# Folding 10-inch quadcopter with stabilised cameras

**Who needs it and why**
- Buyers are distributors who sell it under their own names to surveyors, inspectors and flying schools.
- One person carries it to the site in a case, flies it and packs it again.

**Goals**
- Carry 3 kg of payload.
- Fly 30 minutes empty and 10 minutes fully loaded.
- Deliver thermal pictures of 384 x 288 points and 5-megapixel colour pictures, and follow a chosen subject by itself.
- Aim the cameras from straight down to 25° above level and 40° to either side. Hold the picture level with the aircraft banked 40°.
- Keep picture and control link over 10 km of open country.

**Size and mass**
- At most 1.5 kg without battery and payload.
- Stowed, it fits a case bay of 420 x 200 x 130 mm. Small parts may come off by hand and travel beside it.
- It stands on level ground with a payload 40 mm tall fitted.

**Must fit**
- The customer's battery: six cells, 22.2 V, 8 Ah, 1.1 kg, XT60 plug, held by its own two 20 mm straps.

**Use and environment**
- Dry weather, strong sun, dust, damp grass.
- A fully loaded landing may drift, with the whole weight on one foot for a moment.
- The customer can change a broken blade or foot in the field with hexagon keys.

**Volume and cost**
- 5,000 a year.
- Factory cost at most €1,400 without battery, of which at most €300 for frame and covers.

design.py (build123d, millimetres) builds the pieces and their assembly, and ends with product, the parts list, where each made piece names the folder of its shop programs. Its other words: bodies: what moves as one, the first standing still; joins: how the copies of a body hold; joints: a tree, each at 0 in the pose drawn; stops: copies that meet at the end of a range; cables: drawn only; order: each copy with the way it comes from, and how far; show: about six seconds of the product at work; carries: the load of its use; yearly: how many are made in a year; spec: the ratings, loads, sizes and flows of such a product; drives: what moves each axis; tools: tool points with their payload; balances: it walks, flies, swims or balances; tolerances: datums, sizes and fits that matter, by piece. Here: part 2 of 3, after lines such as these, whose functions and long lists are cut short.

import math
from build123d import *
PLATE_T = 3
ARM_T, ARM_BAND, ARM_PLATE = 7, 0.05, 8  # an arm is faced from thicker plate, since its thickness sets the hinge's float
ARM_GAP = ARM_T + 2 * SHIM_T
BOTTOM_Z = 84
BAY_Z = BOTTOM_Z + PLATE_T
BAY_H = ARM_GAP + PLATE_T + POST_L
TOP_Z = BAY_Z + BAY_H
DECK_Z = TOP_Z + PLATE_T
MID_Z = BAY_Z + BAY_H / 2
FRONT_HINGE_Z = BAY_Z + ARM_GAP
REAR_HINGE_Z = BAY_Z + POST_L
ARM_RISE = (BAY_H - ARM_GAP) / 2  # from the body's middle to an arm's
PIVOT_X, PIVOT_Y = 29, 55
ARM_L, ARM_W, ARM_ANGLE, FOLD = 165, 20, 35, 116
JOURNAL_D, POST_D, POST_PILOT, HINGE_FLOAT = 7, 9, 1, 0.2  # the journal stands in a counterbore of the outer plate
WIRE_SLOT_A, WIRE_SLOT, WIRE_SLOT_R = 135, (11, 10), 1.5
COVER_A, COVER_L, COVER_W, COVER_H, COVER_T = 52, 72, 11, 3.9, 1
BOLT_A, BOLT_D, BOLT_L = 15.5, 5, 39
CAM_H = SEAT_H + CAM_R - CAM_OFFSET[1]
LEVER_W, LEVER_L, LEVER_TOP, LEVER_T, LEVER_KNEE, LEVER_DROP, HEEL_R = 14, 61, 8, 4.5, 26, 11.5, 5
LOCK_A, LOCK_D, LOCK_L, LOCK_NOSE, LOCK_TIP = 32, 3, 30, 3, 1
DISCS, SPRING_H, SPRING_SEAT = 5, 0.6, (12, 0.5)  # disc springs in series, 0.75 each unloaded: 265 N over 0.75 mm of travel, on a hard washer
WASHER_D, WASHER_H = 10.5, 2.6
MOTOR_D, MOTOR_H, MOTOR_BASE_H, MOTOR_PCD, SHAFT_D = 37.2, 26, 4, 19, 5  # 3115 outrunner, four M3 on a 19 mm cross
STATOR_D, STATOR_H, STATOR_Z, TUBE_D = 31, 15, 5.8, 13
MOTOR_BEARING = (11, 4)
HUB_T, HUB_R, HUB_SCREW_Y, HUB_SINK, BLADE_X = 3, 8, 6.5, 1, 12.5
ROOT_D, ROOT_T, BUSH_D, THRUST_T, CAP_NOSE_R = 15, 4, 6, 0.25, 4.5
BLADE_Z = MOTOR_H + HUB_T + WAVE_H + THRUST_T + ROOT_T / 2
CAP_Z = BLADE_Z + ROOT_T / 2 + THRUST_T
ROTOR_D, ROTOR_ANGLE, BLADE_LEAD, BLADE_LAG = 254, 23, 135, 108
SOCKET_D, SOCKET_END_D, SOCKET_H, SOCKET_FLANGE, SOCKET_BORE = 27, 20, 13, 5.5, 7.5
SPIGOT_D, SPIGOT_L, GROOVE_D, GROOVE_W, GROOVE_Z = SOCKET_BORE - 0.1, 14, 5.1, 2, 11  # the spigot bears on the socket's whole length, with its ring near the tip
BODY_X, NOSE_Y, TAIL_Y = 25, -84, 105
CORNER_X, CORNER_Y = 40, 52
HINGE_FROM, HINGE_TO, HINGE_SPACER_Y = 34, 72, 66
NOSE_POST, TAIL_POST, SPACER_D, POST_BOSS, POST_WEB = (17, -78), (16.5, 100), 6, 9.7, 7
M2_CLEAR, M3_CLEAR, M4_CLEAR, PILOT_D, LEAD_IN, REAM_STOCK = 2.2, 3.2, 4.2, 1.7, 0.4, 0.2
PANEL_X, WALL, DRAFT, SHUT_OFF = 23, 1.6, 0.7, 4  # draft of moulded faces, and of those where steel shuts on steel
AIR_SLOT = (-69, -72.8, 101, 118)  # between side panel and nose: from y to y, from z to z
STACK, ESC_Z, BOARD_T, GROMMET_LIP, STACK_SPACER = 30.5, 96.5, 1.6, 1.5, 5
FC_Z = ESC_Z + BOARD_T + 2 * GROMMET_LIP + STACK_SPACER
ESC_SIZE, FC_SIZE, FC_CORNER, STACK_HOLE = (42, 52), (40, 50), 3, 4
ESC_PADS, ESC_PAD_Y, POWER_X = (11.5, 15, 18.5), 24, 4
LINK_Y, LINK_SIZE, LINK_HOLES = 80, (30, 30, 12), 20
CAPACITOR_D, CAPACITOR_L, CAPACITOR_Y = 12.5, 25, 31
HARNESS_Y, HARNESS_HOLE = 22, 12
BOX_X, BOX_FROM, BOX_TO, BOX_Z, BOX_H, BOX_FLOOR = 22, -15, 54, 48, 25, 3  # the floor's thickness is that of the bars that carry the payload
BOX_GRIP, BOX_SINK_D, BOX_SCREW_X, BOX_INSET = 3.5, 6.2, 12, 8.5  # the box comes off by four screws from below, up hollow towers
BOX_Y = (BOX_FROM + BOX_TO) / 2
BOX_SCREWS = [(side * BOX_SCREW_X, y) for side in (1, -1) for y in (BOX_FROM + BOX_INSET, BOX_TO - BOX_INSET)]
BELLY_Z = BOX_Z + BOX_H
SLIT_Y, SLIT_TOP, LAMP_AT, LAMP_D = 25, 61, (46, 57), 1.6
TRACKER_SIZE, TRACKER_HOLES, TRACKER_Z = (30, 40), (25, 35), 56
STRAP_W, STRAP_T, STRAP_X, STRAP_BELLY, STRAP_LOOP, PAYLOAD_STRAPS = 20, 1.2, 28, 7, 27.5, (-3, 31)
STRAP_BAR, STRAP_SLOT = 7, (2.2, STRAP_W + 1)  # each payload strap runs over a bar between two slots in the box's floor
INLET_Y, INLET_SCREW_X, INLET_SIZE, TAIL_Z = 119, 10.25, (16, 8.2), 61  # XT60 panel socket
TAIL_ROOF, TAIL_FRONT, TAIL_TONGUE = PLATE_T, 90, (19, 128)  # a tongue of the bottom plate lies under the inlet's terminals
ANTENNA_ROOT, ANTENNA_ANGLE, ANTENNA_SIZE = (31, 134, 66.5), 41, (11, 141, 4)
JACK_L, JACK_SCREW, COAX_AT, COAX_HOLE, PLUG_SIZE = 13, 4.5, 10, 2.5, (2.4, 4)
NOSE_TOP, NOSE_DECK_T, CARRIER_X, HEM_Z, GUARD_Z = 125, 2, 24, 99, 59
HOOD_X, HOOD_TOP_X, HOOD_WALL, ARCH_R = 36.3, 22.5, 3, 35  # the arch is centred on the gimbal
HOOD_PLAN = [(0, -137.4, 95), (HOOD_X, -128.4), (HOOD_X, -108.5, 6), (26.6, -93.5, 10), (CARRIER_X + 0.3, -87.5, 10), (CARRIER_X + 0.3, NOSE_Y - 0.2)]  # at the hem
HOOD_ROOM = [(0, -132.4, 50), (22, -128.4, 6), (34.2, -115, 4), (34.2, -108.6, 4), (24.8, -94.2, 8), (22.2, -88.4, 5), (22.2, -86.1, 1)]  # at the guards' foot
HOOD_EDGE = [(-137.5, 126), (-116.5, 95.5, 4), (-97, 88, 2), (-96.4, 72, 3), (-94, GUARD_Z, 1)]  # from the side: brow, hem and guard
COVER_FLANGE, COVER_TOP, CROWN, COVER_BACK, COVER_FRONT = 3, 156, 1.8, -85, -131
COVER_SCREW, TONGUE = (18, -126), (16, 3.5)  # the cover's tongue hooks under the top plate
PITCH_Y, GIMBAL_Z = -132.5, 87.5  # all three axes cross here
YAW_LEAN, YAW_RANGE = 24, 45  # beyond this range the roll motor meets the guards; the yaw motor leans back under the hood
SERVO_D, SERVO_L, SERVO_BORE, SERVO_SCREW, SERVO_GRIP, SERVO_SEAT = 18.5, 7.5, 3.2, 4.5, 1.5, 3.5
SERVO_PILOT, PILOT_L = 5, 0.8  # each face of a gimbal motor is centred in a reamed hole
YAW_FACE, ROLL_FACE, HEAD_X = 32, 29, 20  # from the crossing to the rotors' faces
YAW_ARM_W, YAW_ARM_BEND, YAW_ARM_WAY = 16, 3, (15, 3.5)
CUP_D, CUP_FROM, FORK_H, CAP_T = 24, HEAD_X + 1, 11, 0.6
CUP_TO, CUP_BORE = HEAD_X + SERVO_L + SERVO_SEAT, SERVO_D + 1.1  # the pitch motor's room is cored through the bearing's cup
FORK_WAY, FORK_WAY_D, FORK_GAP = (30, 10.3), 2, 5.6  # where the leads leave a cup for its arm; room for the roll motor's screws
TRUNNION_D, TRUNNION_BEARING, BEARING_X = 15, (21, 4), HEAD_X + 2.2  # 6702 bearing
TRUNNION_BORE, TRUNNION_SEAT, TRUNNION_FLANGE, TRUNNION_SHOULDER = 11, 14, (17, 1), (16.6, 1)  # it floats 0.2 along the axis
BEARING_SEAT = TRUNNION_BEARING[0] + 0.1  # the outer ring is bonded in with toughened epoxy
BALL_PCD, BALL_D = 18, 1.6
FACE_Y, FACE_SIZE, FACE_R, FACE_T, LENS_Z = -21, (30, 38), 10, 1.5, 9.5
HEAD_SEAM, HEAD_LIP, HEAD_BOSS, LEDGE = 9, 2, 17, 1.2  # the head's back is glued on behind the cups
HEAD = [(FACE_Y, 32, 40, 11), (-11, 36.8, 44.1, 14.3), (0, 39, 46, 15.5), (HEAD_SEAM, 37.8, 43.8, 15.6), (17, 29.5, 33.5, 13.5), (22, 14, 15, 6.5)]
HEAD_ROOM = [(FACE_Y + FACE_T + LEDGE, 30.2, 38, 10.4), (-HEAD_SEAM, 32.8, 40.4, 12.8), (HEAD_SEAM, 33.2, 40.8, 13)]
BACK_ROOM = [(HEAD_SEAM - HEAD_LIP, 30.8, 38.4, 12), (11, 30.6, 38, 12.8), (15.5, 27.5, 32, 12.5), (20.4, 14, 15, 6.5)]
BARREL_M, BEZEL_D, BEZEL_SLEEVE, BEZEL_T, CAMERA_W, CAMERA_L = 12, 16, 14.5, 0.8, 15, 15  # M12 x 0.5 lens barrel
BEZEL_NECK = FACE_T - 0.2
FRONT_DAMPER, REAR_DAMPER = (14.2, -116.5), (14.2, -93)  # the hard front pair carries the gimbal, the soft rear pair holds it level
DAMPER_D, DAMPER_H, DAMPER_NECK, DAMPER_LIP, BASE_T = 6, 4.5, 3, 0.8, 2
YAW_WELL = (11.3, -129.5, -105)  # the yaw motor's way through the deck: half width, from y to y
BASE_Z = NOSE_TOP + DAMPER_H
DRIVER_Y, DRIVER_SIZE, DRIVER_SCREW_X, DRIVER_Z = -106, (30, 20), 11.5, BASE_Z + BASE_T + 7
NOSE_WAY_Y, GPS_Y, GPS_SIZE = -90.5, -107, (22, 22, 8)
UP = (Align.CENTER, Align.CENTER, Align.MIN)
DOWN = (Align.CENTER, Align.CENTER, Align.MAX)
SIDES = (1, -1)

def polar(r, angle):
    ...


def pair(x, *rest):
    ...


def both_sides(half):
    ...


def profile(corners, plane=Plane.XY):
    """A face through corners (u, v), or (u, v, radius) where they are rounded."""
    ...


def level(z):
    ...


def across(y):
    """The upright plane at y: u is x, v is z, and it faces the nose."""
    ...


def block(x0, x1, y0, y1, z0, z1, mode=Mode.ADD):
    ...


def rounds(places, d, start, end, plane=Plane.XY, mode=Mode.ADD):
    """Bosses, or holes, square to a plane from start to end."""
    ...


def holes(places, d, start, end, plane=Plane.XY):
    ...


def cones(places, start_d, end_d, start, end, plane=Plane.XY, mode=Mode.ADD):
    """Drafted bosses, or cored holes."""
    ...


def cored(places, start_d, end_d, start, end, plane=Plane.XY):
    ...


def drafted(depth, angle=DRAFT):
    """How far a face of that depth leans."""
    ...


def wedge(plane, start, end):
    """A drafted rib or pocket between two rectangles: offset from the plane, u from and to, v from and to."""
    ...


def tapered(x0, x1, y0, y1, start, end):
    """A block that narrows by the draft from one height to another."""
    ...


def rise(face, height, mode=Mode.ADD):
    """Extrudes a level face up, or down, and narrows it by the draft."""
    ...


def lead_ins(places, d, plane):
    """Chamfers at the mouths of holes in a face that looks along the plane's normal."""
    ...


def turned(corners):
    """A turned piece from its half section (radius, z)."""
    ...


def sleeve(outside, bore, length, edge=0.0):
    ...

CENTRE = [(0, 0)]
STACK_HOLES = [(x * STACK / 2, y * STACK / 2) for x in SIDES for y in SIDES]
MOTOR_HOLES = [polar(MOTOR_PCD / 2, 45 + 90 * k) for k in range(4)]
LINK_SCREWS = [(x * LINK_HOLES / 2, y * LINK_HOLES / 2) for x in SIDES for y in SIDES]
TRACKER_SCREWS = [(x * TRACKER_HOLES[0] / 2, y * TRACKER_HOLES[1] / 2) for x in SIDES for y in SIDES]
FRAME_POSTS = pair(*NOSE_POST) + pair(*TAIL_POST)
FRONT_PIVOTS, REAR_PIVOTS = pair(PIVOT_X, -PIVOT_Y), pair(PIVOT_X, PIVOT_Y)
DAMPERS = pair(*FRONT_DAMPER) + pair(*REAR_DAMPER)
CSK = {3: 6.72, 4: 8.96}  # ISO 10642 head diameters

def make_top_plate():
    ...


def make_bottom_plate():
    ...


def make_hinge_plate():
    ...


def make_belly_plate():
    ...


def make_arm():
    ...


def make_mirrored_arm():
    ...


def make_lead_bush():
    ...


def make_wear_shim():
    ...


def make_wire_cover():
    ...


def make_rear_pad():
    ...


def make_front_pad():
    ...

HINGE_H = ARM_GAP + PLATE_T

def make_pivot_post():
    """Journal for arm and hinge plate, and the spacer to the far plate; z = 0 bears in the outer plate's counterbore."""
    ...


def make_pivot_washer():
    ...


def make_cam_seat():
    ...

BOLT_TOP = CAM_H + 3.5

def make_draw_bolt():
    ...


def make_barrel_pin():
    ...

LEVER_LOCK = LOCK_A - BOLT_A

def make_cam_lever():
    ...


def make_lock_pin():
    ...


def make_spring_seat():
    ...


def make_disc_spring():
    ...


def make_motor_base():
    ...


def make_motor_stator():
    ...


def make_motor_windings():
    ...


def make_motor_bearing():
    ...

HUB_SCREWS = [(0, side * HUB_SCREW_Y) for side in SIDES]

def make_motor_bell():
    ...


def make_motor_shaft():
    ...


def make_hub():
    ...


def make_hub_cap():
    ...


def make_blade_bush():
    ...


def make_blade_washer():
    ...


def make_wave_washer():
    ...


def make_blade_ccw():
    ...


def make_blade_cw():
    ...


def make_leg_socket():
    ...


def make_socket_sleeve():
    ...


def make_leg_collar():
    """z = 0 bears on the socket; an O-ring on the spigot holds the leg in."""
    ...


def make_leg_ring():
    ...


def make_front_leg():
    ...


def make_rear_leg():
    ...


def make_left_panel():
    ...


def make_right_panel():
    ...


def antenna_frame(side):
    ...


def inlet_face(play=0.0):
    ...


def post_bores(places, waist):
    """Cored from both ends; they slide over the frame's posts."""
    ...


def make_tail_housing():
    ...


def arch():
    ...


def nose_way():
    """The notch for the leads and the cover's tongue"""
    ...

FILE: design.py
def make_nose_carrier():
    under, (post_x, post_y), (well_x, *well_y) = NOSE_TOP - NOSE_DECK_T, NOSE_POST, YAW_WELL

    def flanks(inset):
        """Keeps what lies between the hood's two sloping flanks."""
        edge = [(HOOD_TOP_X - inset, NOSE_TOP), (HOOD_X + 1.2 - inset, HEM_Z - 0.5), (HOOD_X + 1.2 - inset, GUARD_Z)]
        extrude(profile(both_sides(edge), across(PITCH_Y)), TAIL_Y, both=True, mode=Mode.INTERSECT)

    with BuildPart() as nose:
        for end in (NOSE_TOP, GUARD_Z):
            rise(profile(both_sides(HOOD_PLAN), level(HEM_Z)), end - HEM_Z)
        for end in (TOP_Z, BAY_Z):
            cones(pair(*NOSE_POST), POST_BOSS, POST_BOSS - 2 * drafted(end - HEM_Z), HEM_Z, end)
            for side in SIDES:
                add(tapered(side * (CARRIER_X - 2.2), side * (CARRIER_X + 0.3), NOSE_Y - 2, AIR_SLOT[1] - 0.2, HEM_Z, end))
                add(tapered(side * post_x, side * (CARRIER_X - 1), post_y - POST_WEB / 2, post_y + POST_WEB / 2, HEM_Z, end))
        flanks(0)
        with BuildPart(mode=Mode.SUBTRACT):
            rise(profile(both_sides(HOOD_ROOM), level(GUARD_Z)), under - GUARD_Z)
            flanks(1.15 * HOOD_WALL)
            cored(pair(*COVER_SCREW), 5, 4.8, under, under - 8)  # bosses
        extrude(profile([*HOOD_EDGE, (0, GUARD_Z), (0, HOOD_EDGE[0][1])], Plane.YZ), CORNER_X, both=True, mode=Mode.INTERSECT)
        add([arch(), nose_way()], mode=Mode.SUBTRACT)
        post_bores(pair(*NOSE_POST), HEM_Z)
        extrude(profile(both_sides([(well_x, well_y[0], well_x - 1), (well_x, well_y[1], 3)]), level(under)), NOSE_DECK_T, dir=(0, 0, 1), mode=Mode.SUBTRACT)
        holes(DAMPERS, DAMPER_NECK, under, NOSE_TOP)
        holes(pair(*COVER_SCREW), PILOT_D, under - 4.8, NOSE_TOP)
    return nose.part


def make_nose_cover():
    def section(z, x, back, front, r=2):
        return profile(both_sides([(0, front, 30), (x, front + 1.5, r), (x, back, r)]), level(z))

    def scallop(side, wall):
        """The hollow corner that leans back from a screw to the roof."""
        x, y = COVER_SCREW
        rings = [(foot - 2 * wall, x + 0.6, y - 0.6, 5), (COVER_TOP + CROWN, x + 2.5, y + 1, 8)]
        with BuildPart(mode=Mode.PRIVATE) as corner:
            for z, u, v, r in rings:
                with BuildSketch(level(z)):
                    with Locations((side * u, v)):
                        Circle(r + wall)
            loft()
        return corner.part

    foot, roof = NOSE_TOP + COVER_FLANGE, COVER_TOP - WALL
    with BuildPart() as cover:
        loft([section(foot, 21.5, COVER_BACK - 0.5, COVER_FRONT + 0.5), section(COVER_TOP - 0.8, 19.5, -88.3, -124.5), section(COVER_TOP + CROWN + 0.4, 16.3, -91.5, -121.3)], ruled=True)
        ridge = both_sides([(0, COVER_TOP + CROWN, 40), (BODY_X, COVER_TOP - 0.8), (BODY_X, COVER_TOP + 2 * CROWN)])
        extrude(profile(ridge, across(COVER_BACK)), COVER_BACK - COVER_FRONT, dir=(0, -1, 0), mode=Mode.SUBTRACT)  # the roof falls from a ridge
        add([scallop(side, 0) for side in SIDES], mode=Mode.SUBTRACT)
        rise(profile(both_sides([(22, COVER_FRONT, 2), (22, COVER_BACK, 2)]), level(NOSE_TOP)), COVER_FLANGE)
        with BuildPart(mode=Mode.SUBTRACT) as room:
            loft([section(NOSE_TOP, 20.1, COVER_BACK - 1.9, COVER_FRONT + 1.2, 1), section(roof, 18, -89.8, -123.4, 1)], ruled=True)
            add([scallop(side, WALL) for side in SIDES], mode=Mode.SUBTRACT)
            fillet(room.faces().sort_by(Axis.Z)[-1].edges(), WALL / 2)
        holes(pair(*COVER_SCREW), 2.4, NOSE_TOP, foot)
        (w, reach), hook = TONGUE, TOP_Z - 0.1
        add(tapered(-w / 2, w / 2, COVER_BACK - WALL, COVER_BACK, NOSE_TOP, hook - WALL))
        block(0.1 - w / 2, w / 2 - 0.1, COVER_BACK - 1, COVER_BACK + reach, hook - WALL, hook)
    return cover.part


def slit_pad(side):
    """Inside each air slit, so that the steel shuts at an angle"""
    x, top = BOX_X - WALL - drafted(BOX_H), SLIT_TOP + 1.5
    return wedge(Plane.XY, (top, side * x, side * (x + 1), SLIT_Y - 2.4, SLIT_Y + 2.4), (BOX_Z, side * (x - drafted(top - BOX_Z, SHUT_OFF)), side * (x + 1), SLIT_Y - 3, SLIT_Y + 3))


def belly_moulding():
    floor, seat = BOX_Z + BOX_FLOOR, BELLY_Z - BOX_GRIP
    posts = [(x, BOX_Y + y) for x, y in TRACKER_SCREWS]

    def rim(inset):
        return profile(both_sides([(BOX_X - inset, y, 3 - inset) for y in (BOX_FROM + inset, BOX_TO - inset)]), level(BELLY_Z))

    with BuildPart() as box:
        rise(rim(0), -BOX_H)
        chamfer(box.edges().group_by(Axis.Z)[0], 0.5)
        rise(rim(WALL), floor - BELLY_Z, mode=Mode.SUBTRACT)
        add([slit_pad(side) for side in SIDES])
        cones(BOX_SCREWS, BOX_SINK_D + 2 * WALL, BOX_SINK_D + 2 * (WALL + drafted(BOX_H)), BELLY_Z, floor)
        cored(BOX_SCREWS, BOX_SINK_D, BOX_SINK_D + 2 * drafted(BOX_H), seat, BOX_Z)
        cored(BOX_SCREWS, M3_CLEAR + 0.1, M3_CLEAR + 0.2, seat, BELLY_Z)
        cones(posts, 4.6, 4.8, TRACKER_Z, floor)
        holes(posts, PILOT_D, BOX_Z + WALL, TRACKER_Z)
        with BuildSketch(level(BOX_Z)):
            with Locations(*[at for y in PAYLOAD_STRAPS for at in pair((STRAP_BAR + STRAP_SLOT[0]) / 2, y)]):
                RectangleRounded(*STRAP_SLOT, 0.5)
            with Locations((0, sum(PAYLOAD_STRAPS) / 2)):
                with GridLocations(5, 0, 7, 1):
                    SlotOverall(9, 2, rotation=90)  # air inlets
        extrude(amount=BOX_FLOOR, mode=Mode.SUBTRACT)
        for side in SIDES:
            inner = side * (BOX_X - 2 * WALL - 0.1)
            add(wedge(Plane.XY, (BOX_Z, inner, side * BOX_X, SLIT_Y - 1.6, SLIT_Y + 1.6), (SLIT_TOP, inner + side, side * BOX_X, SLIT_Y - 0.7, SLIT_Y + 0.7)), mode=Mode.SUBTRACT)
    return box.part


def make_belly_box():
    with BuildPart() as box:
        add(belly_moulding())
        for side in SIDES:
            holes([LAMP_AT], LAMP_D, side * (BOX_X - 2 * WALL), side * BOX_X, Plane.YZ)  # the tracker's lamp shows here
    return box.part


# ================================================================ gimbal

SERVO_PAIR = pair(SERVO_SCREW, 0)
SERVO_UPRIGHT = [(0, side * SERVO_SCREW) for side in SIDES]
GIMBAL = Pos(0, PITCH_Y, GIMBAL_Z)
LEAN = Rot(-YAW_LEAN, 0, 0)
ROLL_BACK = ROLL_FACE + SERVO_L
# The motors' seats: each plane lies on a motor's face and looks into the piece that carries it
BASE_SEAT = Plane(GIMBAL * LEAN).offset(YAW_FACE + SERVO_L)
ARM_SEATS = [Plane(LEAN * Pos(0, 0, YAW_FACE) * Rot(180, 0, 0)), Plane((0, ROLL_BACK, 0), (1, 0, 0), (0, 1, 0))]
FORK_SEATS = [(across(ROLL_FACE), SERVO_UPRIGHT), (Plane.YZ.offset(HEAD_X + SERVO_L), SERVO_PAIR)]
HEAD_SEAT = Plane((HEAD_X, 0, 0), (0, 1, 0), (-1, 0, 0))


def servo_seat(plane, screws=SERVO_PAIR, depth=SERVO_GRIP + 0.1, stock=0.0):
    """Holes for a gimbal motor on that plane: the seat of its pilot, less the stock for reaming, and its two screws."""
    holes(CENTRE, SERVO_PILOT - stock, 0, depth, plane)
    lead_ins(CENTRE, SERVO_PILOT - REAM_STOCK, Plane(plane.origin, z_dir=-plane.z_dir))
    holes(screws, M2_CLEAR, 0, depth, plane)


def gimbal_base_moulding():
    top, low, (x, front), (_, rear), rim = BASE_Z + BASE_T, NOSE_TOP - 6, FRONT_DAMPER, REAR_DAMPER, 2.6
    edge = [(9.5, -124.5, 2), (10.5, front - rim, 1.5), (x + rim, front - rim, 2.5), (x + rim, rear + rim, 2.5), (10.5, rear + rim, 2), (9, rear - 2, 1.5)]
    with BuildPart() as base:
        extrude(profile(both_sides(edge), level(BASE_Z)), BASE_T, dir=(0, 0, 1))
        add(wedge(Plane.XY, (BASE_Z, -8.8, 8.8, -123.5, -105.3), (low, -8.6, 8.6, -123.2, -110.3)).split(BASE_SEAT))  # the tray that holds the yaw motor
        add(wedge(Plane.XY, (top, -7.3, 7.3, -122, -106), (low, -7.1, 7.1, -121.7, -112)).split(BASE_SEAT.offset(SERVO_GRIP)), mode=Mode.SUBTRACT)
        holes(DAMPERS, DAMPER_NECK, BASE_Z, top)
        cones(pair(DRIVER_SCREW_X, DRIVER_Y), 4.8, 4.6, top, DRIVER_Z)
        fillet(base.edges(Select.LAST).group_by(Axis.Z)[0], WALL / 2)
        cored(pair(DRIVER_SCREW_X, DRIVER_Y), PILOT_D - 0.1, PILOT_D + 0.1, BASE_Z, DRIVER_Z)
    return base.part


def make_gimbal_base():
    with BuildPart() as base:
        add(gimbal_base_moulding())
        servo_seat(BASE_SEAT)
    return base.part


def yaw_arm_knee(out):
    """Where the two legs meet, so far outside their inner faces."""
    y, (c, s) = ROLL_BACK + out, polar(1, YAW_LEAN)
    return y, (YAW_FACE - SERVO_GRIP + out - y * s) / c


def make_yaw_arm():
    """A bent strip, built round the crossing of the axes"""
    t, r, (way_at, way_d) = SERVO_GRIP, YAW_ARM_W / 2, YAW_ARM_WAY
    inner, outer = [[polar(YAW_FACE - t + out, 90 - YAW_LEAN), (*yaw_arm_knee(out), YAW_ARM_BEND + out), (ROLL_BACK + out, 0)] for out in (0, t)]
    with BuildPart() as arm:
        extrude(profile(inner + outer[::-1], Plane.YZ), r, both=True)
        for seat in ARM_SEATS:
            rounds(CENTRE, YAW_ARM_W, 0, t, seat)
            servo_seat(seat)
        holes([(0, -way_at)], way_d, 0, t, ARM_SEATS[0])  # way for the leads
    return arm.part


def drafted_disc(plane, d, length):
    """A disc along the plane's normal, whose face in the plane falls back both ways from the level parting."""
    lean = drafted(d)
    with BuildPart() as disc:
        rounds(CENTRE, d, 0, length, plane)
        side = Plane(plane.origin, plane.z_dir, plane.z_dir.cross(Axis.Z.direction))
        extrude(profile([(0, 0), (lean, d), (-1, d), (-1, -d), (lean, -d)], side), d, both=True, mode=Mode.SUBTRACT)
    return disc.part


def fork_groove():
    """Under both arms, for the leads; it ends short of the cups"""
    (x, y), back, front = FORK_WAY, ROLL_FACE - SERVO_GRIP - 0.25, ROLL_FACE - SERVO_SEAT - 0.5
    edge = [(x + y + 1.5 - back, back, 2), (x - 2.2, y + 3.7), (x - 3.7, y + 2.2), (x + y - 1.5 - front, front, 1)]
    with BuildPart() as groove:
        rise(profile(both_sides(edge), level(-FORK_H / 2 - 1)), FORK_H - 1)
    return groove.part

def fork_moulding():
    """Built round the crossing of the axes."""
    face, web, outside, inside = ROLL_FACE - SERVO_SEAT, ROLL_FACE - SERVO_GRIP - 0.05, CUP_TO - 0.4, CUP_FROM + 0.2
    plan = [(15, ROLL_FACE - 0.3, 4), (outside, 13.3, 3), (outside, 6), (inside, 6), (inside, 15.2, 2), (11, face, 2)]
    cup_l, bearing_to, half = CUP_TO + CAP_T - CUP_FROM, BEARING_X + TRUNNION_BEARING[1], FORK_H / 2
    with BuildPart() as fork:
        for end in SIDES:
            rise(profile(both_sides(plan)), end * half)
        add(fork_groove(), mode=Mode.SUBTRACT)
        for end in SIDES:
            add(tapered(-FORK_GAP / 2, FORK_GAP / 2, 0, web + 0.3, end * (half + 1), 0), mode=Mode.SUBTRACT)
        add(drafted_disc(Plane((0, web, 0), z_dir=(0, 1, 0)), SERVO_D, ROLL_FACE - web))
        for side in SIDES:
            add(drafted_disc(Plane((side * CUP_FROM, 0, 0), z_dir=(side, 0, 0)), CUP_D, cup_l))
            holes(CENTRE, CUP_D - 1.8, side * CUP_TO, side * (CUP_TO + CAP_T), Plane.YZ)
        holes(CENTRE, CUP_BORE, -BEARING_X, CUP_FROM + 0.5, Plane.YZ)
        cored(CENTRE, CUP_BORE, CUP_BORE - 0.2, CUP_FROM + 0.5, HEAD_X + SERVO_L, Plane.YZ)
        holes(CENTRE, CUP_D - 3.4, HEAD_X + SERVO_L + SERVO_GRIP, CUP_TO, Plane.YZ)
        cored(CENTRE, BEARING_SEAT - 1.5 * REAM_STOCK, BEARING_SEAT - REAM_STOCK, -BEARING_X, -bearing_to, Plane.YZ)
        cored(CENTRE, BEARING_SEAT - REAM_STOCK, BEARING_SEAT + 0.2, -bearing_to, -bearing_to - 0.7, Plane.YZ)
        cored(CENTRE, BEARING_SEAT + 0.2, BEARING_SEAT + 0.3, -bearing_to - 0.7, -CUP_TO, Plane.YZ)
        for seat, screws in FORK_SEATS:
            servo_seat(seat, screws, stock=REAM_STOCK)
    return fork.part


def fork_way(side):
    """The hole for the leads, drilled from a cup's mouth along its arm."""
    return Plane((side * FORK_WAY[0], FORK_WAY[1], 0), z_dir=(-side, 1, 0))


def make_fork():
    with BuildPart() as fork:
        add(fork_moulding())
        holes(CENTRE, BEARING_SEAT, -BEARING_X, -CUP_TO, Plane.YZ)
        for seat, _ in FORK_SEATS:
            holes(CENTRE, SERVO_PILOT, 0, SERVO_GRIP + 0.1, seat)
        for side in SIDES:
            holes(CENTRE, FORK_WAY_D, -4, 5, fork_way(side))
    return fork.part


def make_fork_cap():
    with BuildPart() as cap:
        Cylinder(CUP_D / 2 - 1, CAP_T, align=UP)
    return cap.part


def head_loft(rows, ruled=False):
    with BuildPart() as body:
        for y, w, h, r in rows:
            with BuildSketch(across(y)):
                RectangleRounded(w, h, r)
        loft(ruled=ruled)
    return body.part


def camera_head_moulding():
    outside, room = head_loft(HEAD), head_loft(HEAD_ROOM, True)
    with BuildPart() as head:
        add(outside)
        split(bisect_by=across(HEAD_SEAM))
        rounds(CENTRE, HEAD_BOSS, -HEAD_X, HEAD_X, Plane.YZ)
        add(room, mode=Mode.SUBTRACT)
        for inset, depth in ((-0.1, FACE_T), (LEDGE, FACE_T + LEDGE)):  # the faceplate's seat, and the opening inside its ledge
            with BuildSketch(across(FACE_Y)):
                RectangleRounded(FACE_SIZE[0] - 2 * inset, FACE_SIZE[1] - 2 * inset, FACE_R - inset)
            extrude(amount=-depth, mode=Mode.SUBTRACT)
        holes(CENTRE, TRUNNION_SEAT - REAM_STOCK, -HEAD_X, 0, Plane.YZ)
        lead_ins(CENTRE, TRUNNION_SEAT - REAM_STOCK, Plane((-HEAD_X, 0, 0), z_dir=(-1, 0, 0)))
        servo_seat(HEAD_SEAT, SERVO_UPRIGHT, SERVO_SEAT + 0.5, REAM_STOCK)
    return head.part


def make_camera_head():
    with BuildPart() as head:
        add(camera_head_moulding())
        holes(CENTRE, TRUNNION_SEAT, -HEAD_X, 0, Plane.YZ)
        holes(CENTRE, SERVO_PILOT, 0, HEAD_X, Plane.YZ)
    return head.part


def make_head_back():
    outside, room, (_, w, h, r) = head_loft(HEAD), head_loft(BACK_ROOM, True), HEAD_ROOM[-1]
    with BuildPart() as back:
        add(outside)
        split(bisect_by=across(HEAD_SEAM), keep=Keep.BOTTOM)
        with BuildSketch(across(HEAD_SEAM)):
            RectangleRounded(w - 0.15, h - 0.15, r - 0.05)
        extrude(amount=HEAD_LIP, taper=DRAFT)
        add(room, mode=Mode.SUBTRACT)
    return back.part


LENSES = [(0, side * LENS_Z) for side in SIDES]


def make_faceplate():
    with BuildPart() as plate:
        with BuildSketch():
            RectangleRounded(*FACE_SIZE, FACE_R)
            for x, y in LENSES:
                for start in (-26, 154):
                    with BuildLine(mode=Mode.PRIVATE) as path:
                        CenterArc((x, y * 0.9), 11, start, 52)
                    SlotArc(path.line.edge(), 1.8, mode=Mode.SUBTRACT)  # air slots
        extrude(amount=FACE_T)
        holes(LENSES, BEZEL_SLEEVE + 0.1, 0, FACE_T)
    return plate.part


def make_lens_bezel():
    """Screws on a lens barrel and clamps the camera to the faceplate."""
    return turned([(BARREL_M / 2, -BEZEL_NECK), (BEZEL_SLEEVE / 2, -BEZEL_NECK), (BEZEL_SLEEVE / 2, 0), (BEZEL_D / 2, 0), (BEZEL_D / 2, BEZEL_T - 0.3),
                   (BEZEL_D / 2 - 0.3, BEZEL_T), (BARREL_M / 2, BEZEL_T)])


TRUNNION_L = BEARING_X - HEAD_X + TRUNNION_BEARING[1]


def make_trunnion():
    """Shut in between head and bearing, a slip fit in each; z = 0 bears on the head."""
    spigot, journal, bore = TRUNNION_SEAT / 2 - 0.02, TRUNNION_D / 2 - 0.01, TRUNNION_BORE / 2
    (flange_d, flange_t), (shoulder_d, shoulder_t) = TRUNNION_FLANGE, TRUNNION_SHOULDER
    return turned([(bore, -SERVO_SEAT), (spigot - 0.3, -SERVO_SEAT), (spigot, 0.3 - SERVO_SEAT), (spigot, 0), (flange_d / 2, 0), (flange_d / 2, flange_t), (shoulder_d / 2, flange_t),
                   (shoulder_d / 2, flange_t + shoulder_t), (journal, flange_t + shoulder_t), (journal, TRUNNION_L - 0.3), (journal - 0.3, TRUNNION_L), (bore, TRUNNION_L)])


def ball_row(play=0.0):
    with BuildPart() as row:  # the balls, as one ring
        with Locations((0, 0, TRUNNION_BEARING[1] / 2)):
            Torus(BALL_PCD / 2, BALL_D / 2 + play)
    return row.part


def make_bearing_outer():
    with BuildPart() as ring:
        add(sleeve(TRUNNION_BEARING[0], BALL_PCD + 0.1, TRUNNION_BEARING[1], 0.2))
        add(ball_row(0.02), mode=Mode.SUBTRACT)
    return ring.part


def make_bearing_inner():
    with BuildPart() as ring:
        add(sleeve(BALL_PCD - 1, TRUNNION_D, TRUNNION_BEARING[1]))
        add(ball_row())
    return ring.part


def make_gimbal_stator():
    """Base, nine-slot stator and angle sensor; z = 0 is the rotor's face."""
    with BuildPart() as stator:
        rounds(CENTRE, SERVO_D, SERVO_L - 1.5, SERVO_L)
        rounds(CENTRE, 15, 3.2, SERVO_L)
        with Locations((0, 0, 4.5)):
            with PolarLocations(7, 9):
                Box(2.4, 1, 2.6, mode=Mode.SUBTRACT)
        rounds(CENTRE, SERVO_PILOT - 0.02, SERVO_L, SERVO_L + PILOT_L)
        holes(CENTRE, 4.6, 0, SERVO_L - 0.2)
        holes(CENTRE, SERVO_BORE, 0, SERVO_L + PILOT_L)
        holes(SERVO_PAIR, 2, SERVO_L - 3.2, SERVO_L)
    return stator.part


def make_gimbal_rotor():
    with BuildPart() as rotor:
        bore, pilot = SERVO_BORE / 2, SERVO_PILOT / 2 - 0.01
        add(turned([(bore, -PILOT_L), (pilot, -PILOT_L), (pilot, 0), (SERVO_D / 2 - 0.3, 0), (SERVO_D / 2, 0.3), (SERVO_D / 2, SERVO_L - 1.8), (7.8, SERVO_L - 1.8), (7.8, 3),
                    (3, 3), (3, 3.2), (2.27, 3.2), (2.27, SERVO_L - 0.3), (bore, SERVO_L - 0.3)]))
        holes(SERVO_PAIR, 2, 0, 3)
    return rotor.part


def make_damper():
    top, under, neck, lip = DAMPER_H + BASE_T, -NOSE_DECK_T, DAMPER_NECK / 2, DAMPER_NECK / 2 + 0.7
    return turned([(0.6, under - DAMPER_LIP), (lip - 0.4, under - DAMPER_LIP), (lip, under), (neck, under), (neck, 0), (lip, 0), (DAMPER_D / 2, DAMPER_H / 2, 2),
                   (lip, DAMPER_H), (neck, DAMPER_H), (neck, top), (lip, top), (lip - 0.4, top + DAMPER_LIP), (0.6, top + DAMPER_LIP)])


def camera(glass_d):
    with BuildPart() as module:
        with BuildSketch(level(-FACE_T)):
            RectangleRounded(CAMERA_W + 1, CAMERA_W, 2.5)
        extrude(amount=-CAMERA_L)
        rounds(CENTRE, BARREL_M, -FACE_T, BEZEL_T - 0.2)
        holes(CENTRE, glass_d, -0.6, BEZEL_T)
    return module.part


def lens(d):
    with BuildPart() as glass:
        with BuildSketch(Plane.XZ):
            with BuildLine():
                Polyline((0, 0.7), (0, -0.6), (d / 2, -0.6), (d / 2, 0))
                TangentArc((0, 0.7), (d / 2, 0), tangent=(1, 0))
            make_face()
        revolve(axis=Axis.Z)
    return glass.part


def make_thermal_camera():
    return camera(9.5)


def make_thermal_lens():
    return lens(9.5)


def make_colour_camera():
    return camera(8.5)


def make_colour_lens():
    return lens(8.5)


def make_camera_board():
    with BuildPart() as board:
        Box(15, 30, 1, align=DOWN)
        block(-5, -1, -4, 4, -1, -4)
    return board.part


# ================================================================ electronics

def make_flight_controller():
    with BuildPart() as board:
        with BuildSketch():
            RectangleRounded(*FC_SIZE, FC_CORNER)
        extrude(amount=BOARD_T)
        holes(STACK_HOLES, STACK_HOLE, 0, BOARD_T)  # 30.5 mm stack pattern
    return board.part


def make_speed_controller():
    with BuildPart() as esc:
        with BuildSketch():
            RectangleRounded(*ESC_SIZE, 3)
        extrude(amount=BOARD_T)
        with Locations((0, 0, BOARD_T / 2)):
            with GridLocations(7, 7, 6, 3):
                Box(5, 6, BOARD_T + 2)  # transistors on both faces
            with Locations((0, 15), (0, -15)):
                with GridLocations(7, 0, 3, 1):
                    Box(5, 6, BOARD_T + 2)
        with Locations(*[(side * x, end * ESC_PAD_Y, BOARD_T) for x in ESC_PADS for side in SIDES for end in SIDES]):
            Box(2.8, 3.4, 0.6, align=UP)
        with Locations(*pair(POWER_X, ESC_PAD_Y - 1, BOARD_T)):
            Box(5.5, 5.5, 0.8, align=UP)
        block(-5, 5, -ESC_PAD_Y - 2, -ESC_PAD_Y + 2.3, BOARD_T, BOARD_T + 3)  # keyed socket
        holes(STACK_HOLES, STACK_HOLE, -1, BOARD_T + 1)
    return esc.part


def make_capacitor():
    """Lies along y behind the speed controller; its leads are soldered under the battery pads."""
    with BuildPart() as can:
        rounds(CENTRE, CAPACITOR_D, -CAPACITOR_L, 0, Plane.XZ)
        fillet(can.edges().filter_by(GeomType.CIRCLE), 0.8)
        under = ESC_Z - BAY_Z - CAPACITOR_D / 2
        for side in SIDES:
            block(side * 2.1, side * 2.9, ESC_PAD_Y - 2 - CAPACITOR_Y, 1, under - 0.8, under)
    return can.part


def make_grommet():
    return turned([(1.5, -GROMMET_LIP), (3, -GROMMET_LIP), (3, 0), (STACK_HOLE / 2, 0), (STACK_HOLE / 2, BOARD_T), (3, BOARD_T), (3, BOARD_T + GROMMET_LIP),
                   (1.5, BOARD_T + GROMMET_LIP)])


def make_radio_link():
    w, length, h = LINK_SIZE
    with BuildPart() as link:
        with BuildSketch():
            RectangleRounded(w, length, 2)
        extrude(amount=h)
        with Locations((0, 0, h)):
            with GridLocations(3.5, 0, 7, 1):
                Box(2, length, 3, align=DOWN, mode=Mode.SUBTRACT)
        holes(LINK_SCREWS, 2, 0, 4)
    return link.part


def make_tracker():
    with BuildPart() as board:
        with BuildSketch():
            RectangleRounded(*TRACKER_SIZE, 2)
        extrude(amount=BOARD_T)
        block(-10, 10, -14, 8, BOARD_T, 13)
        with Locations((0, -3, 13)):
            with GridLocations(3, 0, 6, 1):
                Box(1.8, 22, 7, align=DOWN, mode=Mode.SUBTRACT)  # heat sink
        block(-9, 9, 11, 15, BOARD_T, 6)  # keyed sockets
        holes(TRACKER_SCREWS, 2.4, 0, BOARD_T)
    return board.part


def make_gimbal_driver():
    with BuildPart() as board:
        with BuildSketch():
            RectangleRounded(*DRIVER_SIZE, 2)
        extrude(amount=BOARD_T)
        for end in SIDES:
            block(-8, 8, end * 6, end * DRIVER_SIZE[1] / 2, BOARD_T, BOARD_T + 3)  # keyed sockets
        with Locations((0, 0, BOARD_T)):
            with GridLocations(5.5, 0, 3, 1):
                Box(4, 4, 1, align=UP)
        holes(pair(DRIVER_SCREW_X, 0), 2.4, 0, BOARD_T)
    return board.part


def make_satellite_receiver():
    with BuildPart() as gps:
        Box(GPS_SIZE[0] - 2, GPS_SIZE[1] - 2, 4, align=DOWN)  # ceramic patch
        with Locations((0, 0, -4)):
            Box(*GPS_SIZE[:2], 1, align=DOWN)
        block(-8, 8, -9, 5, -5, -7)
        block(-4, 4, 7, GPS_SIZE[1] / 2, -5, -GPS_SIZE[2])  # keyed socket
    return gps.part


def make_inlet():
    with BuildPart() as inlet:
        extrude(inlet_face(), -13)
        with BuildSketch(level(-TAIL_ROOF)):
            SlotOverall(27, 8)
        extrude(amount=-4)
        extrude(inlet_face(-0.8), -8, mode=Mode.SUBTRACT)
        holes(pair(3.6, 0), 3.5, -13, 0)
        holes(pair(INLET_SCREW_X, 0), 2.5, -TAIL_ROOF - 4, -TAIL_ROOF)
    return inlet.part


def make_inlet_pin():
    with BuildPart() as pin:
        rounds(CENTRE, 3.5, -16, -1)
        fillet(pin.edges().group_by(Axis.Z)[-1], 1)
    return pin.part


def make_antenna_socket():
    w, _, t = ANTENNA_SIZE
    with BuildPart() as jack:
        extrude(profile([(-w / 2, 0, 1), (w / 2, 0, 1), (w / 2, JACK_L), (-w / 2, JACK_L)]), t / 2, both=True)
        holes([(0, JACK_SCREW)], 2.4, -t, t)
        holes(CENTRE, PLUG_SIZE[0], 0, PLUG_SIZE[1], across(JACK_L))  # MMCX jack
    return jack.part


def make_antenna():
    w, length, t = ANTENNA_SIZE
    with BuildPart() as antenna:
        extrude(profile([(-w / 2, JACK_L, 1), (w / 2, JACK_L, 1), (w / 2, length, 1), (-w / 2, length - 4, 1)]), t / 2, both=True)
        chamfer(antenna.faces().filter_by(Plane.XY).edges(), 0.6)
        rounds(CENTRE, PLUG_SIZE[0], 0, PLUG_SIZE[1], across(JACK_L))  # MMCX plug
    return antenna.part


def make_payload_strap():
    """Long enough for a load of 340 mm girth; of its turns, only one is drawn"""
    bar, shoulder = STRAP_BAR / 2 + 0.3, STRAP_X - STRAP_BELLY
    with BuildPart() as loop:
        for t, mode in ((0, Mode.ADD), (STRAP_T, Mode.SUBTRACT)):
            x, y = bar + STRAP_T - t, BOX_FLOOR + STRAP_T - t
            with BuildSketch(Plane.XZ):
                with BuildLine():
                    FilletPolyline((shoulder, -t), (x, -t), (x, y), (-x, y), (-x, -t), (-shoulder, -t), radius=0.25 if t else 0.2)
                    for side in SIDES:
                        RadiusArc((side * shoulder, -t), (side * (STRAP_X - t), -STRAP_BELLY), side * (STRAP_BELLY - t))
                    EllipticalCenterArc((0, -STRAP_BELLY), STRAP_X - t, STRAP_LOOP - STRAP_BELLY - t, start_angle=180, arc_size=180)
                make_face()
            extrude(amount=STRAP_W / 2, both=True, mode=mode)
    return loop.part


# ================================================================ standard fasteners

def screw(d, length, head, key, top, countersunk=False):
    """head: its half section from the rim up; key: the hexagon socket across flats."""
    start = [(d / 2, (d - CSK[d]) / 2)] if countersunk else [(d / 2, 0)]
    with BuildPart() as piece:
        add(turned([(0, -length), (0.4 * d, -length), (d / 2, 0.1 * d - length), *start, *head, (0, top)]))
        with BuildSketch(level(top)):
            RegularPolygon(key / 2, 6, major_radius=False)
        extrude(amount=-0.38 * d, mode=Mode.SUBTRACT)
    return piece.part


def make_button_screw(d, length):
    r, h = 0.95 * d, 0.55 * d
    return screw(d, length, [(r, 0), (r, 0.15 * h), (0.85 * r, 0.65 * h, d / 2), (0.45 * r, h)], {2.5: 1.5, 3: 2, 4: 2.5}[d], h)


def make_countersunk_screw(d, length):
    return screw(d, length, [(CSK[d] / 2, 0)], {3: 2, 4: 2.5}[d], 0, countersunk=True)


def make_cap_screw(length):
    return screw(2, length, [(1.9, 0), (1.9, 1.8), (1.7, 2)], 1.5, 2)


def make_tapping_screw(length):
    with BuildPart() as piece:
        add(turned([(0, -length), (0.2, -length), (1.1, 1.8 - length), (1.1, 0), (2.1, 0), (2.1, 1.1), (1.4, 1.8), (0, 1.8)]))
        with Locations((0, 0, 1.8)):
            Box(2.2, 0.5, 1, align=DOWN, mode=Mode.SUBTRACT)
            Box(0.5, 2.2, 1, align=DOWN, mode=Mode.SUBTRACT)
    return piece.part


def make_lock_nut(d):
    flats, body, height = {3: (5.5, 2.4, 4), 5: (8, 4.7, 6.2)}[d]
    with BuildPart() as nut:
        with BuildSketch():
            RegularPolygon(flats / 2, 6, major_radius=False)
        extrude(amount=body)
        rounds(CENTRE, flats - 0.5, body, height)
        chamfer(nut.edges().group_by(Axis.Z)[-1], 0.4)
        holes(CENTRE, d, 0, height)
    return nut.part


def make_spacer(length, threaded=True):
    return sleeve(SPACER_D, 3 if threaded else M3_CLEAR, length, 0.2)


def make_cable_grommet():
    r, lip = HARNESS_HOLE / 2, 2
    bore, rim, under = r - lip, r + lip, -PLATE_T - lip
    return turned([(bore, lip, 0.4), (rim, lip, 0.8), (rim, 0, 0.8), (r, 0), (r, -PLATE_T), (rim, -PLATE_T, 0.8), (rim, under, 0.8), (bore, under, 0.4)])


# ================================================================ where the pieces stand

OVER = Rot(180, 0, 0)
CORNERS = {"front left": (1, -1), "front right": (-1, -1), "rear left": (1, 1), "rear right": (-1, 1)}


class Corner:
    """The frames of one arm: hand 1 carries an anticlockwise rotor and folds clockwise."""

    def __init__(self, number, name):
        self.number, self.name = number, name
        self.side, self.end = CORNERS[name]
        self.hand = self.side * self.end
        self.heading = self.end * (ARM_ANGLE if self.side > 0 else 180 - ARM_ANGLE)
        self.root = Pos(self.side * PIVOT_X, self.end * PIVOT_Y, MID_Z + self.end * ARM_RISE) * Rot(0, 0, self.heading)
        self.outward = self.root * Rot(90 - 90 * self.end, 0, 0)  # z points to the latch
        self.face = self.outward * Pos(0, 0, ARM_GAP / 2 + PLATE_T)
        self.bolt = self.face * Pos(BOLT_A, 0, 0)
        self.cam = self.bolt * Pos(0, 0, CAM_H)
        self.springs = self.bolt * OVER * Pos(0, 0, PLATE_T + HINGE_H)
        self.motor = self.root * Pos(ARM_L, 0, ARM_T / 2)
        self.rotor = Pos(self.motor.position) * Rot(0, 0, -self.hand * ROTOR_ANGLE)
        self.blades = [self.rotor * Rot(0, 0, turn) * Pos(BLADE_X, 0, BLADE_Z) for turn in (0, 180)]
        self.socket = self.root * Pos(ARM_L, 0, -ARM_T / 2)
        self.collar = self.socket * Pos(0, 0, -SOCKET_H)


ARMS = [Corner(k + 1, name) for k, name in enumerate(CORNERS)]
BLADES = [place for arm in ARMS for place in arm.blades]
FACE = GIMBAL * Pos(0, FACE_Y, 0) * Rot(90, 0, 0)
TO_LEFT, TO_RIGHT = Rot(0, 90, 0) * Rot(0, 0, 90), Rot(0, -90, 0) * Rot(0, 0, 90)
SERVOS = [GIMBAL * LEAN * Pos(0, 0, YAW_FACE), GIMBAL * Pos(0, ROLL_FACE, 0) * Rot(-90, 0, 0), GIMBAL * Pos(HEAD_X, 0, 0) * TO_LEFT]
ROTORS = [SERVOS[0], SERVOS[1] * Rot(0, 0, 90), SERVOS[2] * Rot(0, 0, 90)]
TRUNNION = GIMBAL * Pos(-BEARING_X, 0, 0) * TO_RIGHT
INLET = Pos(0, INLET_Y, DECK_Z)
DISC_STACK = [Pos(0, 0, SPRING_SEAT[1] + SPRING_H * (k + k % 2)) * Rot(180 * (k % 2), 0, 0) for k in range(DISCS)]

if __name__ == "__main__":
    arm, mirrored_arm, cover, lead_bush = make_arm(), make_mirrored_arm(), make_wire_cover(), make_lead_bush()
    shim, post, hinge_plate, spring_seat, wave = make_wear_shim(), make_pivot_post(), make_hinge_plate(), make_spring_seat(), make_wave_washer()
    washer, seat, bolt, barrel, lever = make_pivot_washer(), make_cam_seat(), make_draw_bolt(), make_barrel_pin(), make_cam_lever()
    lock_pin, spring, nut_m5, nut_m3 = make_lock_pin(), make_disc_spring(), make_lock_nut(5), make_lock_nut(3)
    base, stator, windings, bearing, bell = make_motor_base(), make_motor_stator(), make_motor_windings(), make_motor_bearing(), make_motor_bell()
    hub, cap, bush, thrust, blade_ccw, blade_cw = make_hub(), make_hub_cap(), make_blade_bush(), make_blade_washer(), make_blade_ccw(), make_blade_cw()
    socket, collar, ring, front_leg, rear_leg = make_leg_socket(), make_leg_collar(), make_leg_ring(), make_front_leg(), make_rear_leg()
    servo_stator, servo_rotor, damper, fork_cap, bezel = make_gimbal_stator(), make_gimbal_rotor(), make_damper(), make_fork_cap(), make_lens_bezel()
    grommet, inlet_pin, limiter = make_grommet(), make_inlet_pin(), make_socket_sleeve()
    jack, antenna, strap = make_antenna_socket(), make_antenna(), make_payload_strap()
    frame_post, short_post, stack_spacer = make_spacer(BAY_H), make_spacer(ARM_GAP), make_spacer(STACK_SPACER, False)
    m3 = {length: make_button_screw(3, length) for length in (6, 10, 16, 30)}
    csk3 = {length: make_countersunk_screw(3, length) for length in (6, 8, 14)}
    csk4 = {length: make_countersunk_screw(4, length) for length in (10, 12)}
    m4, m25, m2 = make_button_screw(4, 10), make_button_screw(2.5, 6), {length: make_cap_screw(length) for length in (4, 6)}
    tapping, short_tapping, shaft = make_tapping_screw(9.5), make_tapping_screw(6.5), make_motor_shaft()
    assembly = Compound(children=[
        Pos(0, 0, BOTTOM_Z) * make_bottom_plate(),  # Bottom plate-1
        Pos(0, 0, TOP_Z) * make_top_plate(),  # Top plate-1
        Pos(0, 0, FRONT_HINGE_Z) * Rot(0, 0, 180) * hinge_plate,  # Hinge plate-1
        Pos(0, 0, REAR_HINGE_Z) * hinge_plate,  # Hinge plate-2
        Pos(0, 0, BELLY_Z) * make_belly_plate(),  # Belly plate-1
        Pos(0, 0, 0) * make_belly_box(),  # Belly box-1
        Pos(0, 0, 0) * make_left_panel(),  # Left panel-1
        Pos(0, 0, 0) * make_right_panel(),  # Right panel-1
        Pos(0, 0, 0) * make_tail_housing(),  # Tail housing-1
        Pos(0, 0, 0) * make_nose_carrier(),  # Nose carrier-1
        Pos(0, 0, 0) * make_nose_cover(),  # Nose cover-1
        Pos(0, 0, DECK_Z) * make_front_pad(),  # Front pad-1
        Pos(0, 0, DECK_Z) * make_rear_pad(),  # Rear pad-1
        *[Pos(0, y, BOX_Z) * strap for y in PAYLOAD_STRAPS],  # Payload strap
        *[Pos(x, y, BAY_Z) * frame_post for x, y in FRAME_POSTS],  # Frame post
        *[Pos(x, y, DECK_Z) * csk3[8] for x, y in FRAME_POSTS],  # Top screw
        *[Pos(x, y, BOTTOM_Z) * OVER * m3[10] for x, y in FRAME_POSTS],  # Bottom screw
        *[Pos(0, end * HINGE_SPACER_Y, MID_Z + end * ARM_RISE - ARM_GAP / 2) * short_post for end in (-1, 1)],  # Short post
        Pos(0, -HINGE_SPACER_Y, BOTTOM_Z) * OVER * m3[6],  # Hinge screw-1
        Pos(0, -HINGE_SPACER_Y, FRONT_HINGE_Z + PLATE_T) * m3[6],  # Hinge screw-2
        Pos(0, HINGE_SPACER_Y, REAR_HINGE_Z) * OVER * m3[6],  # Hinge screw-3
        Pos(0, HINGE_SPACER_Y, DECK_Z) * csk3[6],  # Deck screw-1
        *[Pos(x, y, BELLY_Z + PLATE_T) * short_post for x, y in BOX_SCREWS],  # Belly post
        *[Pos(x, y, BAY_Z) * m3[6] for x, y in BOX_SCREWS],  # Belly screw
        *[Pos(x, y, BELLY_Z - BOX_GRIP) * OVER * m3[10] for x, y in BOX_SCREWS],  # Box screw
        Pos(0, HARNESS_Y, BAY_Z) * make_cable_grommet(),  # Cable grommet-1

        *[c.root * arm for c in ARMS if c.hand > 0],  # Arm
        *[c.root * mirrored_arm for c in ARMS if c.hand < 0],  # Mirrored arm
        *[c.root * Pos(0, 0, z) * shim for c in ARMS for z in (-ARM_GAP / 2, ARM_T / 2)],  # Wear shim
        *[c.outward * Pos(0, 0, ARM_GAP / 2 + POST_PILOT) * OVER * post for c in ARMS],  # Pivot post
        *[c.face * washer for c in ARMS],  # Pivot washer
        *[c.face * Pos(0, 0, WASHER_H) * csk4[12] for c in ARMS],  # Pivot screw
        *[Pos(x, y, DECK_Z) * csk4[10] for x, y in FRONT_PIVOTS],  # Post top screw
        *[Pos(x, y, BOTTOM_Z) * OVER * m4 for x, y in REAR_PIVOTS],  # Post bottom screw
        *[c.outward * OVER * Pos(COVER_A, 0, ARM_T / 2) * cover for c in ARMS],  # Wire cover
        *[c.root * Pos(WIRE_SLOT_A, 0, 0) * lead_bush for c in ARMS[2:]],  # Lead bush
        *[c.bolt * seat for c in ARMS],  # Cam seat
        *[c.bolt * Pos(0, 0, BOLT_TOP) * bolt for c in ARMS],  # Draw bolt
        *[c.cam * Rot(90, 0, 0) * Rot(0, 0, 90) * barrel for c in ARMS],  # Barrel pin
        *[c.cam * lever for c in ARMS],  # Cam lever
        *[c.cam * Pos(LEVER_LOCK, 0, LEVER_TOP - 0.3 - LOCK_L) * lock_pin for c in ARMS],  # Lock pin
        *[c.springs * spring_seat for c in ARMS],  # Spring seat
        *[c.springs * place * spring for c in ARMS for place in DISC_STACK],  # Disc spring
        *[c.springs * Pos(0, 0, SPRING_SEAT[1] + DISCS * SPRING_H) * nut_m5 for c in ARMS],  # Latch nut

        *[c.motor * base for c in ARMS],  # Motor base
        *[c.motor * stator for c in ARMS],  # Motor stator
        *[c.motor * windings for c in ARMS],  # Motor windings
        *[c.motor * Pos(0, 0, z) * bearing for c in ARMS for z in (1.5, STATOR_Z + STATOR_H - MOTOR_BEARING[1])],  # Motor bearing
        *[c.rotor * bell for c in ARMS],  # Motor bell
        *[c.rotor * shaft for c in ARMS],  # Motor shaft

        *[c.socket * Pos(a, b, -SOCKET_FLANGE) * OVER * m3[16] for c in ARMS for a, b in MOTOR_HOLES],  # Motor screw
        *[c.rotor * Pos(0, 0, MOTOR_H) * hub for c in ARMS],  # Hub
        *[c.rotor * Pos(0, 0, CAP_Z) * cap for c in ARMS],  # Hub cap
        *[c.rotor * Pos(x, y, MOTOR_H + HUB_T - HUB_SINK) * m3[6] for c in ARMS for x, y in HUB_SCREWS],  # Hub screw
        *[place * blade_ccw for c in ARMS if c.hand > 0 for place in c.blades],  # Blade CCW
        *[place * blade_cw for c in ARMS if c.hand < 0 for place in c.blades],  # Blade CW
        *[place * Pos(0, 0, MOTOR_H + HUB_T - BLADE_Z) * bush for place in BLADES],  # Blade bush
        *[place * Pos(0, 0, MOTOR_H + HUB_T - BLADE_Z) * wave for place in BLADES],  # Wave washer
        *[place * Pos(0, 0, z) * thrust for place in BLADES for z in (-ROOT_T / 2 - THRUST_T, ROOT_T / 2)],  # Blade washer
        *[place * Pos(0, 0, MOTOR_H - BLADE_Z) * OVER * csk3[14] for place in BLADES],  # Blade screw

        *[c.socket * socket for c in ARMS],  # Leg socket
        *[c.socket * Pos(a, b, -SOCKET_FLANGE) * limiter for c in ARMS for a, b in MOTOR_HOLES],  # Socket sleeve
        *[c.collar * collar for c in ARMS],  # Leg collar
        *[c.collar * Pos(0, 0, GROOVE_Z) * ring for c in ARMS],  # Leg ring
        *[Pos(c.motor.position.X, c.motor.position.Y, 0) * front_leg for c in ARMS[:2]],  # Front leg
        *[Pos(c.motor.position.X, c.motor.position.Y, 0) * rear_leg for c in ARMS[2:]],  # Rear leg

        *[Pos(x, y, BOTTOM_Z) * OVER * m3[30] for x, y in STACK_HOLES],  # Stack screw
        *[Pos(x, y, BAY_Z) * short_post for x, y in STACK_HOLES],  # Stack post
        *[Pos(x, y, z) * grommet for z in (ESC_Z, FC_Z) for x, y in STACK_HOLES],  # Grommet
        *[Pos(x, y, ESC_Z + BOARD_T + GROMMET_LIP) * stack_spacer for x, y in STACK_HOLES],  # Stack spacer
        *[Pos(x, y, FC_Z + BOARD_T + GROMMET_LIP) * nut_m3 for x, y in STACK_HOLES],  # Stack nut
        Pos(0, 0, ESC_Z) * make_speed_controller(),  # Speed controller-1
        Pos(0, CAPACITOR_Y, BAY_Z + CAPACITOR_D / 2) * make_capacitor(),  # Capacitor-1
        Pos(0, 0, FC_Z) * make_flight_controller(),  # Flight controller-1
        Pos(0, LINK_Y, BAY_Z) * make_radio_link(),  # Radio link-1
        *[Pos(x, LINK_Y + y, BOTTOM_Z) * OVER * m2[6] for x, y in LINK_SCREWS],  # Link screw
        Pos(0, BOX_Y, TRACKER_Z) * make_tracker(),  # Tracker-1
        *[Pos(x, BOX_Y + y, TRACKER_Z + BOARD_T) * short_tapping for x, y in TRACKER_SCREWS],  # Tracker screw
        INLET * make_inlet(),  # Battery inlet-1
        *[INLET * Pos(x, y) * inlet_pin for x, y in pair(3.6, 0)],  # Inlet pin
        *[INLET * Pos(x, y) * m25 for x, y in pair(INLET_SCREW_X, 0)],  # Inlet screw
        *[antenna_frame(side) * jack for side in SIDES],  # Antenna socket
        *[antenna_frame(side) * Rot(0, 90 - 90 * side, 0) * antenna for side in SIDES],  # Antenna
        *[antenna_frame(side) * Pos(0, JACK_SCREW, ANTENNA_SIZE[2] / 2) * tapping for side in SIDES],  # Antenna screw
        Pos(0, GPS_Y, COVER_TOP - WALL) * make_satellite_receiver(),  # Satellite receiver-1
        *[Pos(x, y, NOSE_TOP + COVER_FLANGE) * tapping for x, y in pair(*COVER_SCREW)],  # Cover screw

        *[Pos(x, y, NOSE_TOP) * damper for x, y in pair(*FRONT_DAMPER)],  # Front damper
        *[Pos(x, y, NOSE_TOP) * damper for x, y in pair(*REAR_DAMPER)],  # Rear damper
        Pos(0, 0, 0) * make_gimbal_base(),  # Gimbal base-1
        Pos(0, DRIVER_Y, DRIVER_Z) * make_gimbal_driver(),  # Gimbal driver-1
        *[Pos(x, y, DRIVER_Z + BOARD_T) * tapping for x, y in pair(DRIVER_SCREW_X, DRIVER_Y)],  # Driver screw
        GIMBAL * make_yaw_arm(),  # Yaw arm-1
        GIMBAL * make_fork(),  # Fork-1
        GIMBAL * make_camera_head(),  # Camera head-1
        GIMBAL * make_head_back(),  # Head back-1
        *[place * servo_stator for place in SERVOS],  # Gimbal stator
        *[place * servo_rotor for place in ROTORS],  # Gimbal rotor
        *[place * Pos(x, y, SERVO_L + SERVO_GRIP) * m2[4] for place in SERVOS for x, y in SERVO_PAIR],  # Stator screw
        *[place * Pos(x, y, -SERVO_GRIP) * OVER * m2[4] for place in ROTORS[:2] for x, y in SERVO_PAIR],  # Rotor screw
        *[ROTORS[2] * Pos(x, y, -SERVO_SEAT) * OVER * m2[6] for x, y in SERVO_PAIR],  # Head screw
        TRUNNION * make_bearing_outer(),  # Bearing outer ring-1
        TRUNNION * make_bearing_inner(),  # Bearing inner ring-1
        TRUNNION * Pos(0, 0, HEAD_X - BEARING_X) * make_trunnion(),  # Trunnion-1
        *[GIMBAL * turn * Pos(0, 0, CUP_TO) * fork_cap for turn in (TO_LEFT, TO_RIGHT)],  # Fork cap
        FACE * Pos(0, 0, -FACE_T) * make_faceplate(),  # Faceplate-1
        *[FACE * Pos(x, y) * bezel for x, y in LENSES],  # Lens bezel
        FACE * Pos(0, LENS_Z) * make_thermal_camera(),  # Thermal camera-1
        FACE * Pos(0, LENS_Z) * make_thermal_lens(),  # Thermal lens-1
        FACE * Pos(0, -LENS_Z) * make_colour_camera(),  # Colour camera-1
        FACE * Pos(0, -LENS_Z) * make_colour_lens(),  # Colour lens-1
        FACE * Pos(0, 0, -FACE_T - CAMERA_L) * make_camera_board(),  # Camera board-1
    ])

# ================================================================ the product

def copies(name, count, first=1):
    return [f"{name}-{first + k}" for k in range(count)]


def of(c, name, each=1):
    """The copies of a piece that belong to one corner."""
    return copies(name, each, each * (c.number - 1) + 1)


def arm_of(c):
    return f"{'Arm' if c.hand > 0 else 'Mirrored arm'}-{1 if c.end < 0 else 2}"


def plates_of(c):
    """The plate under a corner's arm, and the one over it."""
    return ("Bottom plate-1", "Hinge plate-1") if c.end < 0 else ("Hinge plate-2", "Top plate-1")


def blades_of(c):
    return copies("Blade CCW" if c.hand > 0 else "Blade CW", 2, 2 + c.end)


def leg_of(c):
    return f"{'Rear' if c.end > 0 else 'Front'} leg-{1 if c.side > 0 else 2}"


def bush_of(c):
    """Only a rear arm's leads pass through its slot."""
    return [f"Lead bush-{1 if c.side > 0 else 2}"] if c.end > 0 else []


def point(place, *at):
    return [round(v, 3) for v in (place * Pos(*at or (0, 0, 0))).position]


def way(place, *along):
    return [round(v, 4) for v in (place * Pos(*along)).position - place.position]


def made(folder, material, finish, **more):
    return {"folder": folder, "material": material, "finish": finish, **more}


def unit(name, material, finish, grams, **more):
    return {"bought": name, "material": material, "finish": finish, "grams": grams, **more}


def fastener(name, finish="blackened steel"):
    return {"bought": name, "finish": finish}


PITCH = {2: 0.4, 2.5: 0.45, 3: 0.5, 4: 0.7, 5: 0.8, BARREL_M: 0.5}


def threads(d, start, end, places=CENTRE, male=False):
    return [{"male": male, "d": d, "pitch": PITCH[d], "from": [x, y, start], "to": [x, y, end]} for x, y in places]


def spacer(length, grams, threaded=True):
    kind = "threaded" if threaded else "plain"
    more = {"threads": threads(3, 0, length)} if threaded else {}
    return unit(f"aluminium round spacer M3 x {length}, {kind}, outside 6", "aluminium", "black anodised", grams, **more)


CARBON, CARBON_LOOK, NYLON, GREY = "phenolic laminate", "#27282a plastic", "PA6-GF30", "#3a3b3d plastic"
ALLOY, SHEET_ALLOY, STAINLESS, PIN_STEEL = "aluminium 6061-T6", "aluminium 5052-H32", "stainless steel 303", "stainless steel 420"
MOTOR = "brushless outrunner motor 3115, 900 KV, 58 A, short shaft 5, two M3 propeller holes"
SERVO = "brushless gimbal motor 1503, 12 V 3 W, hollow shaft, with bearings and magnetic encoder"
ESC = "four-in-one brushless speed controller 26 V 65 A, 30.5 mm stack, with its 1000 uF 35 V capacitor"
XT60 = "XT60 panel socket, 60 A, 180 A in bursts"
ANTENNA = "plug-in blade antenna, 140 mm, with its snap-on MMCX socket and coaxial lead"
THERMAL, COLOUR = "thermal camera module 384 x 288, 7 mm f/1.0, 3.3 V 0.5 W", "colour camera module 5 MP, f/2.0, 3.3 V 0.5 W"
LENS_THREAD = threads(BARREL_M, -FACE_T, BEZEL_T - 0.2, male=True)

pieces = {
    "Bottom plate": made("bottom_plate", ALLOY, "black anodised"),
    "Top plate": made("top_plate", ALLOY, "black anodised"),
    "Hinge plate": made("hinge_plate", ALLOY, "black anodised"),
    "Arm": made("arm", ALLOY, "black anodised"),
    "Mirrored arm": made("mirrored_arm", ALLOY, "black anodised"),
    "Belly plate": made("belly_plate", CARBON, CARBON_LOOK),
    "Faceplate": made("faceplate", CARBON, CARBON_LOOK),
    "Fork cap": made("fork_cap", CARBON, CARBON_LOOK),
    "Front leg": made("front_leg", ALLOY, "black anodised"),
    "Rear leg": made("rear_leg", ALLOY, "black anodised"),
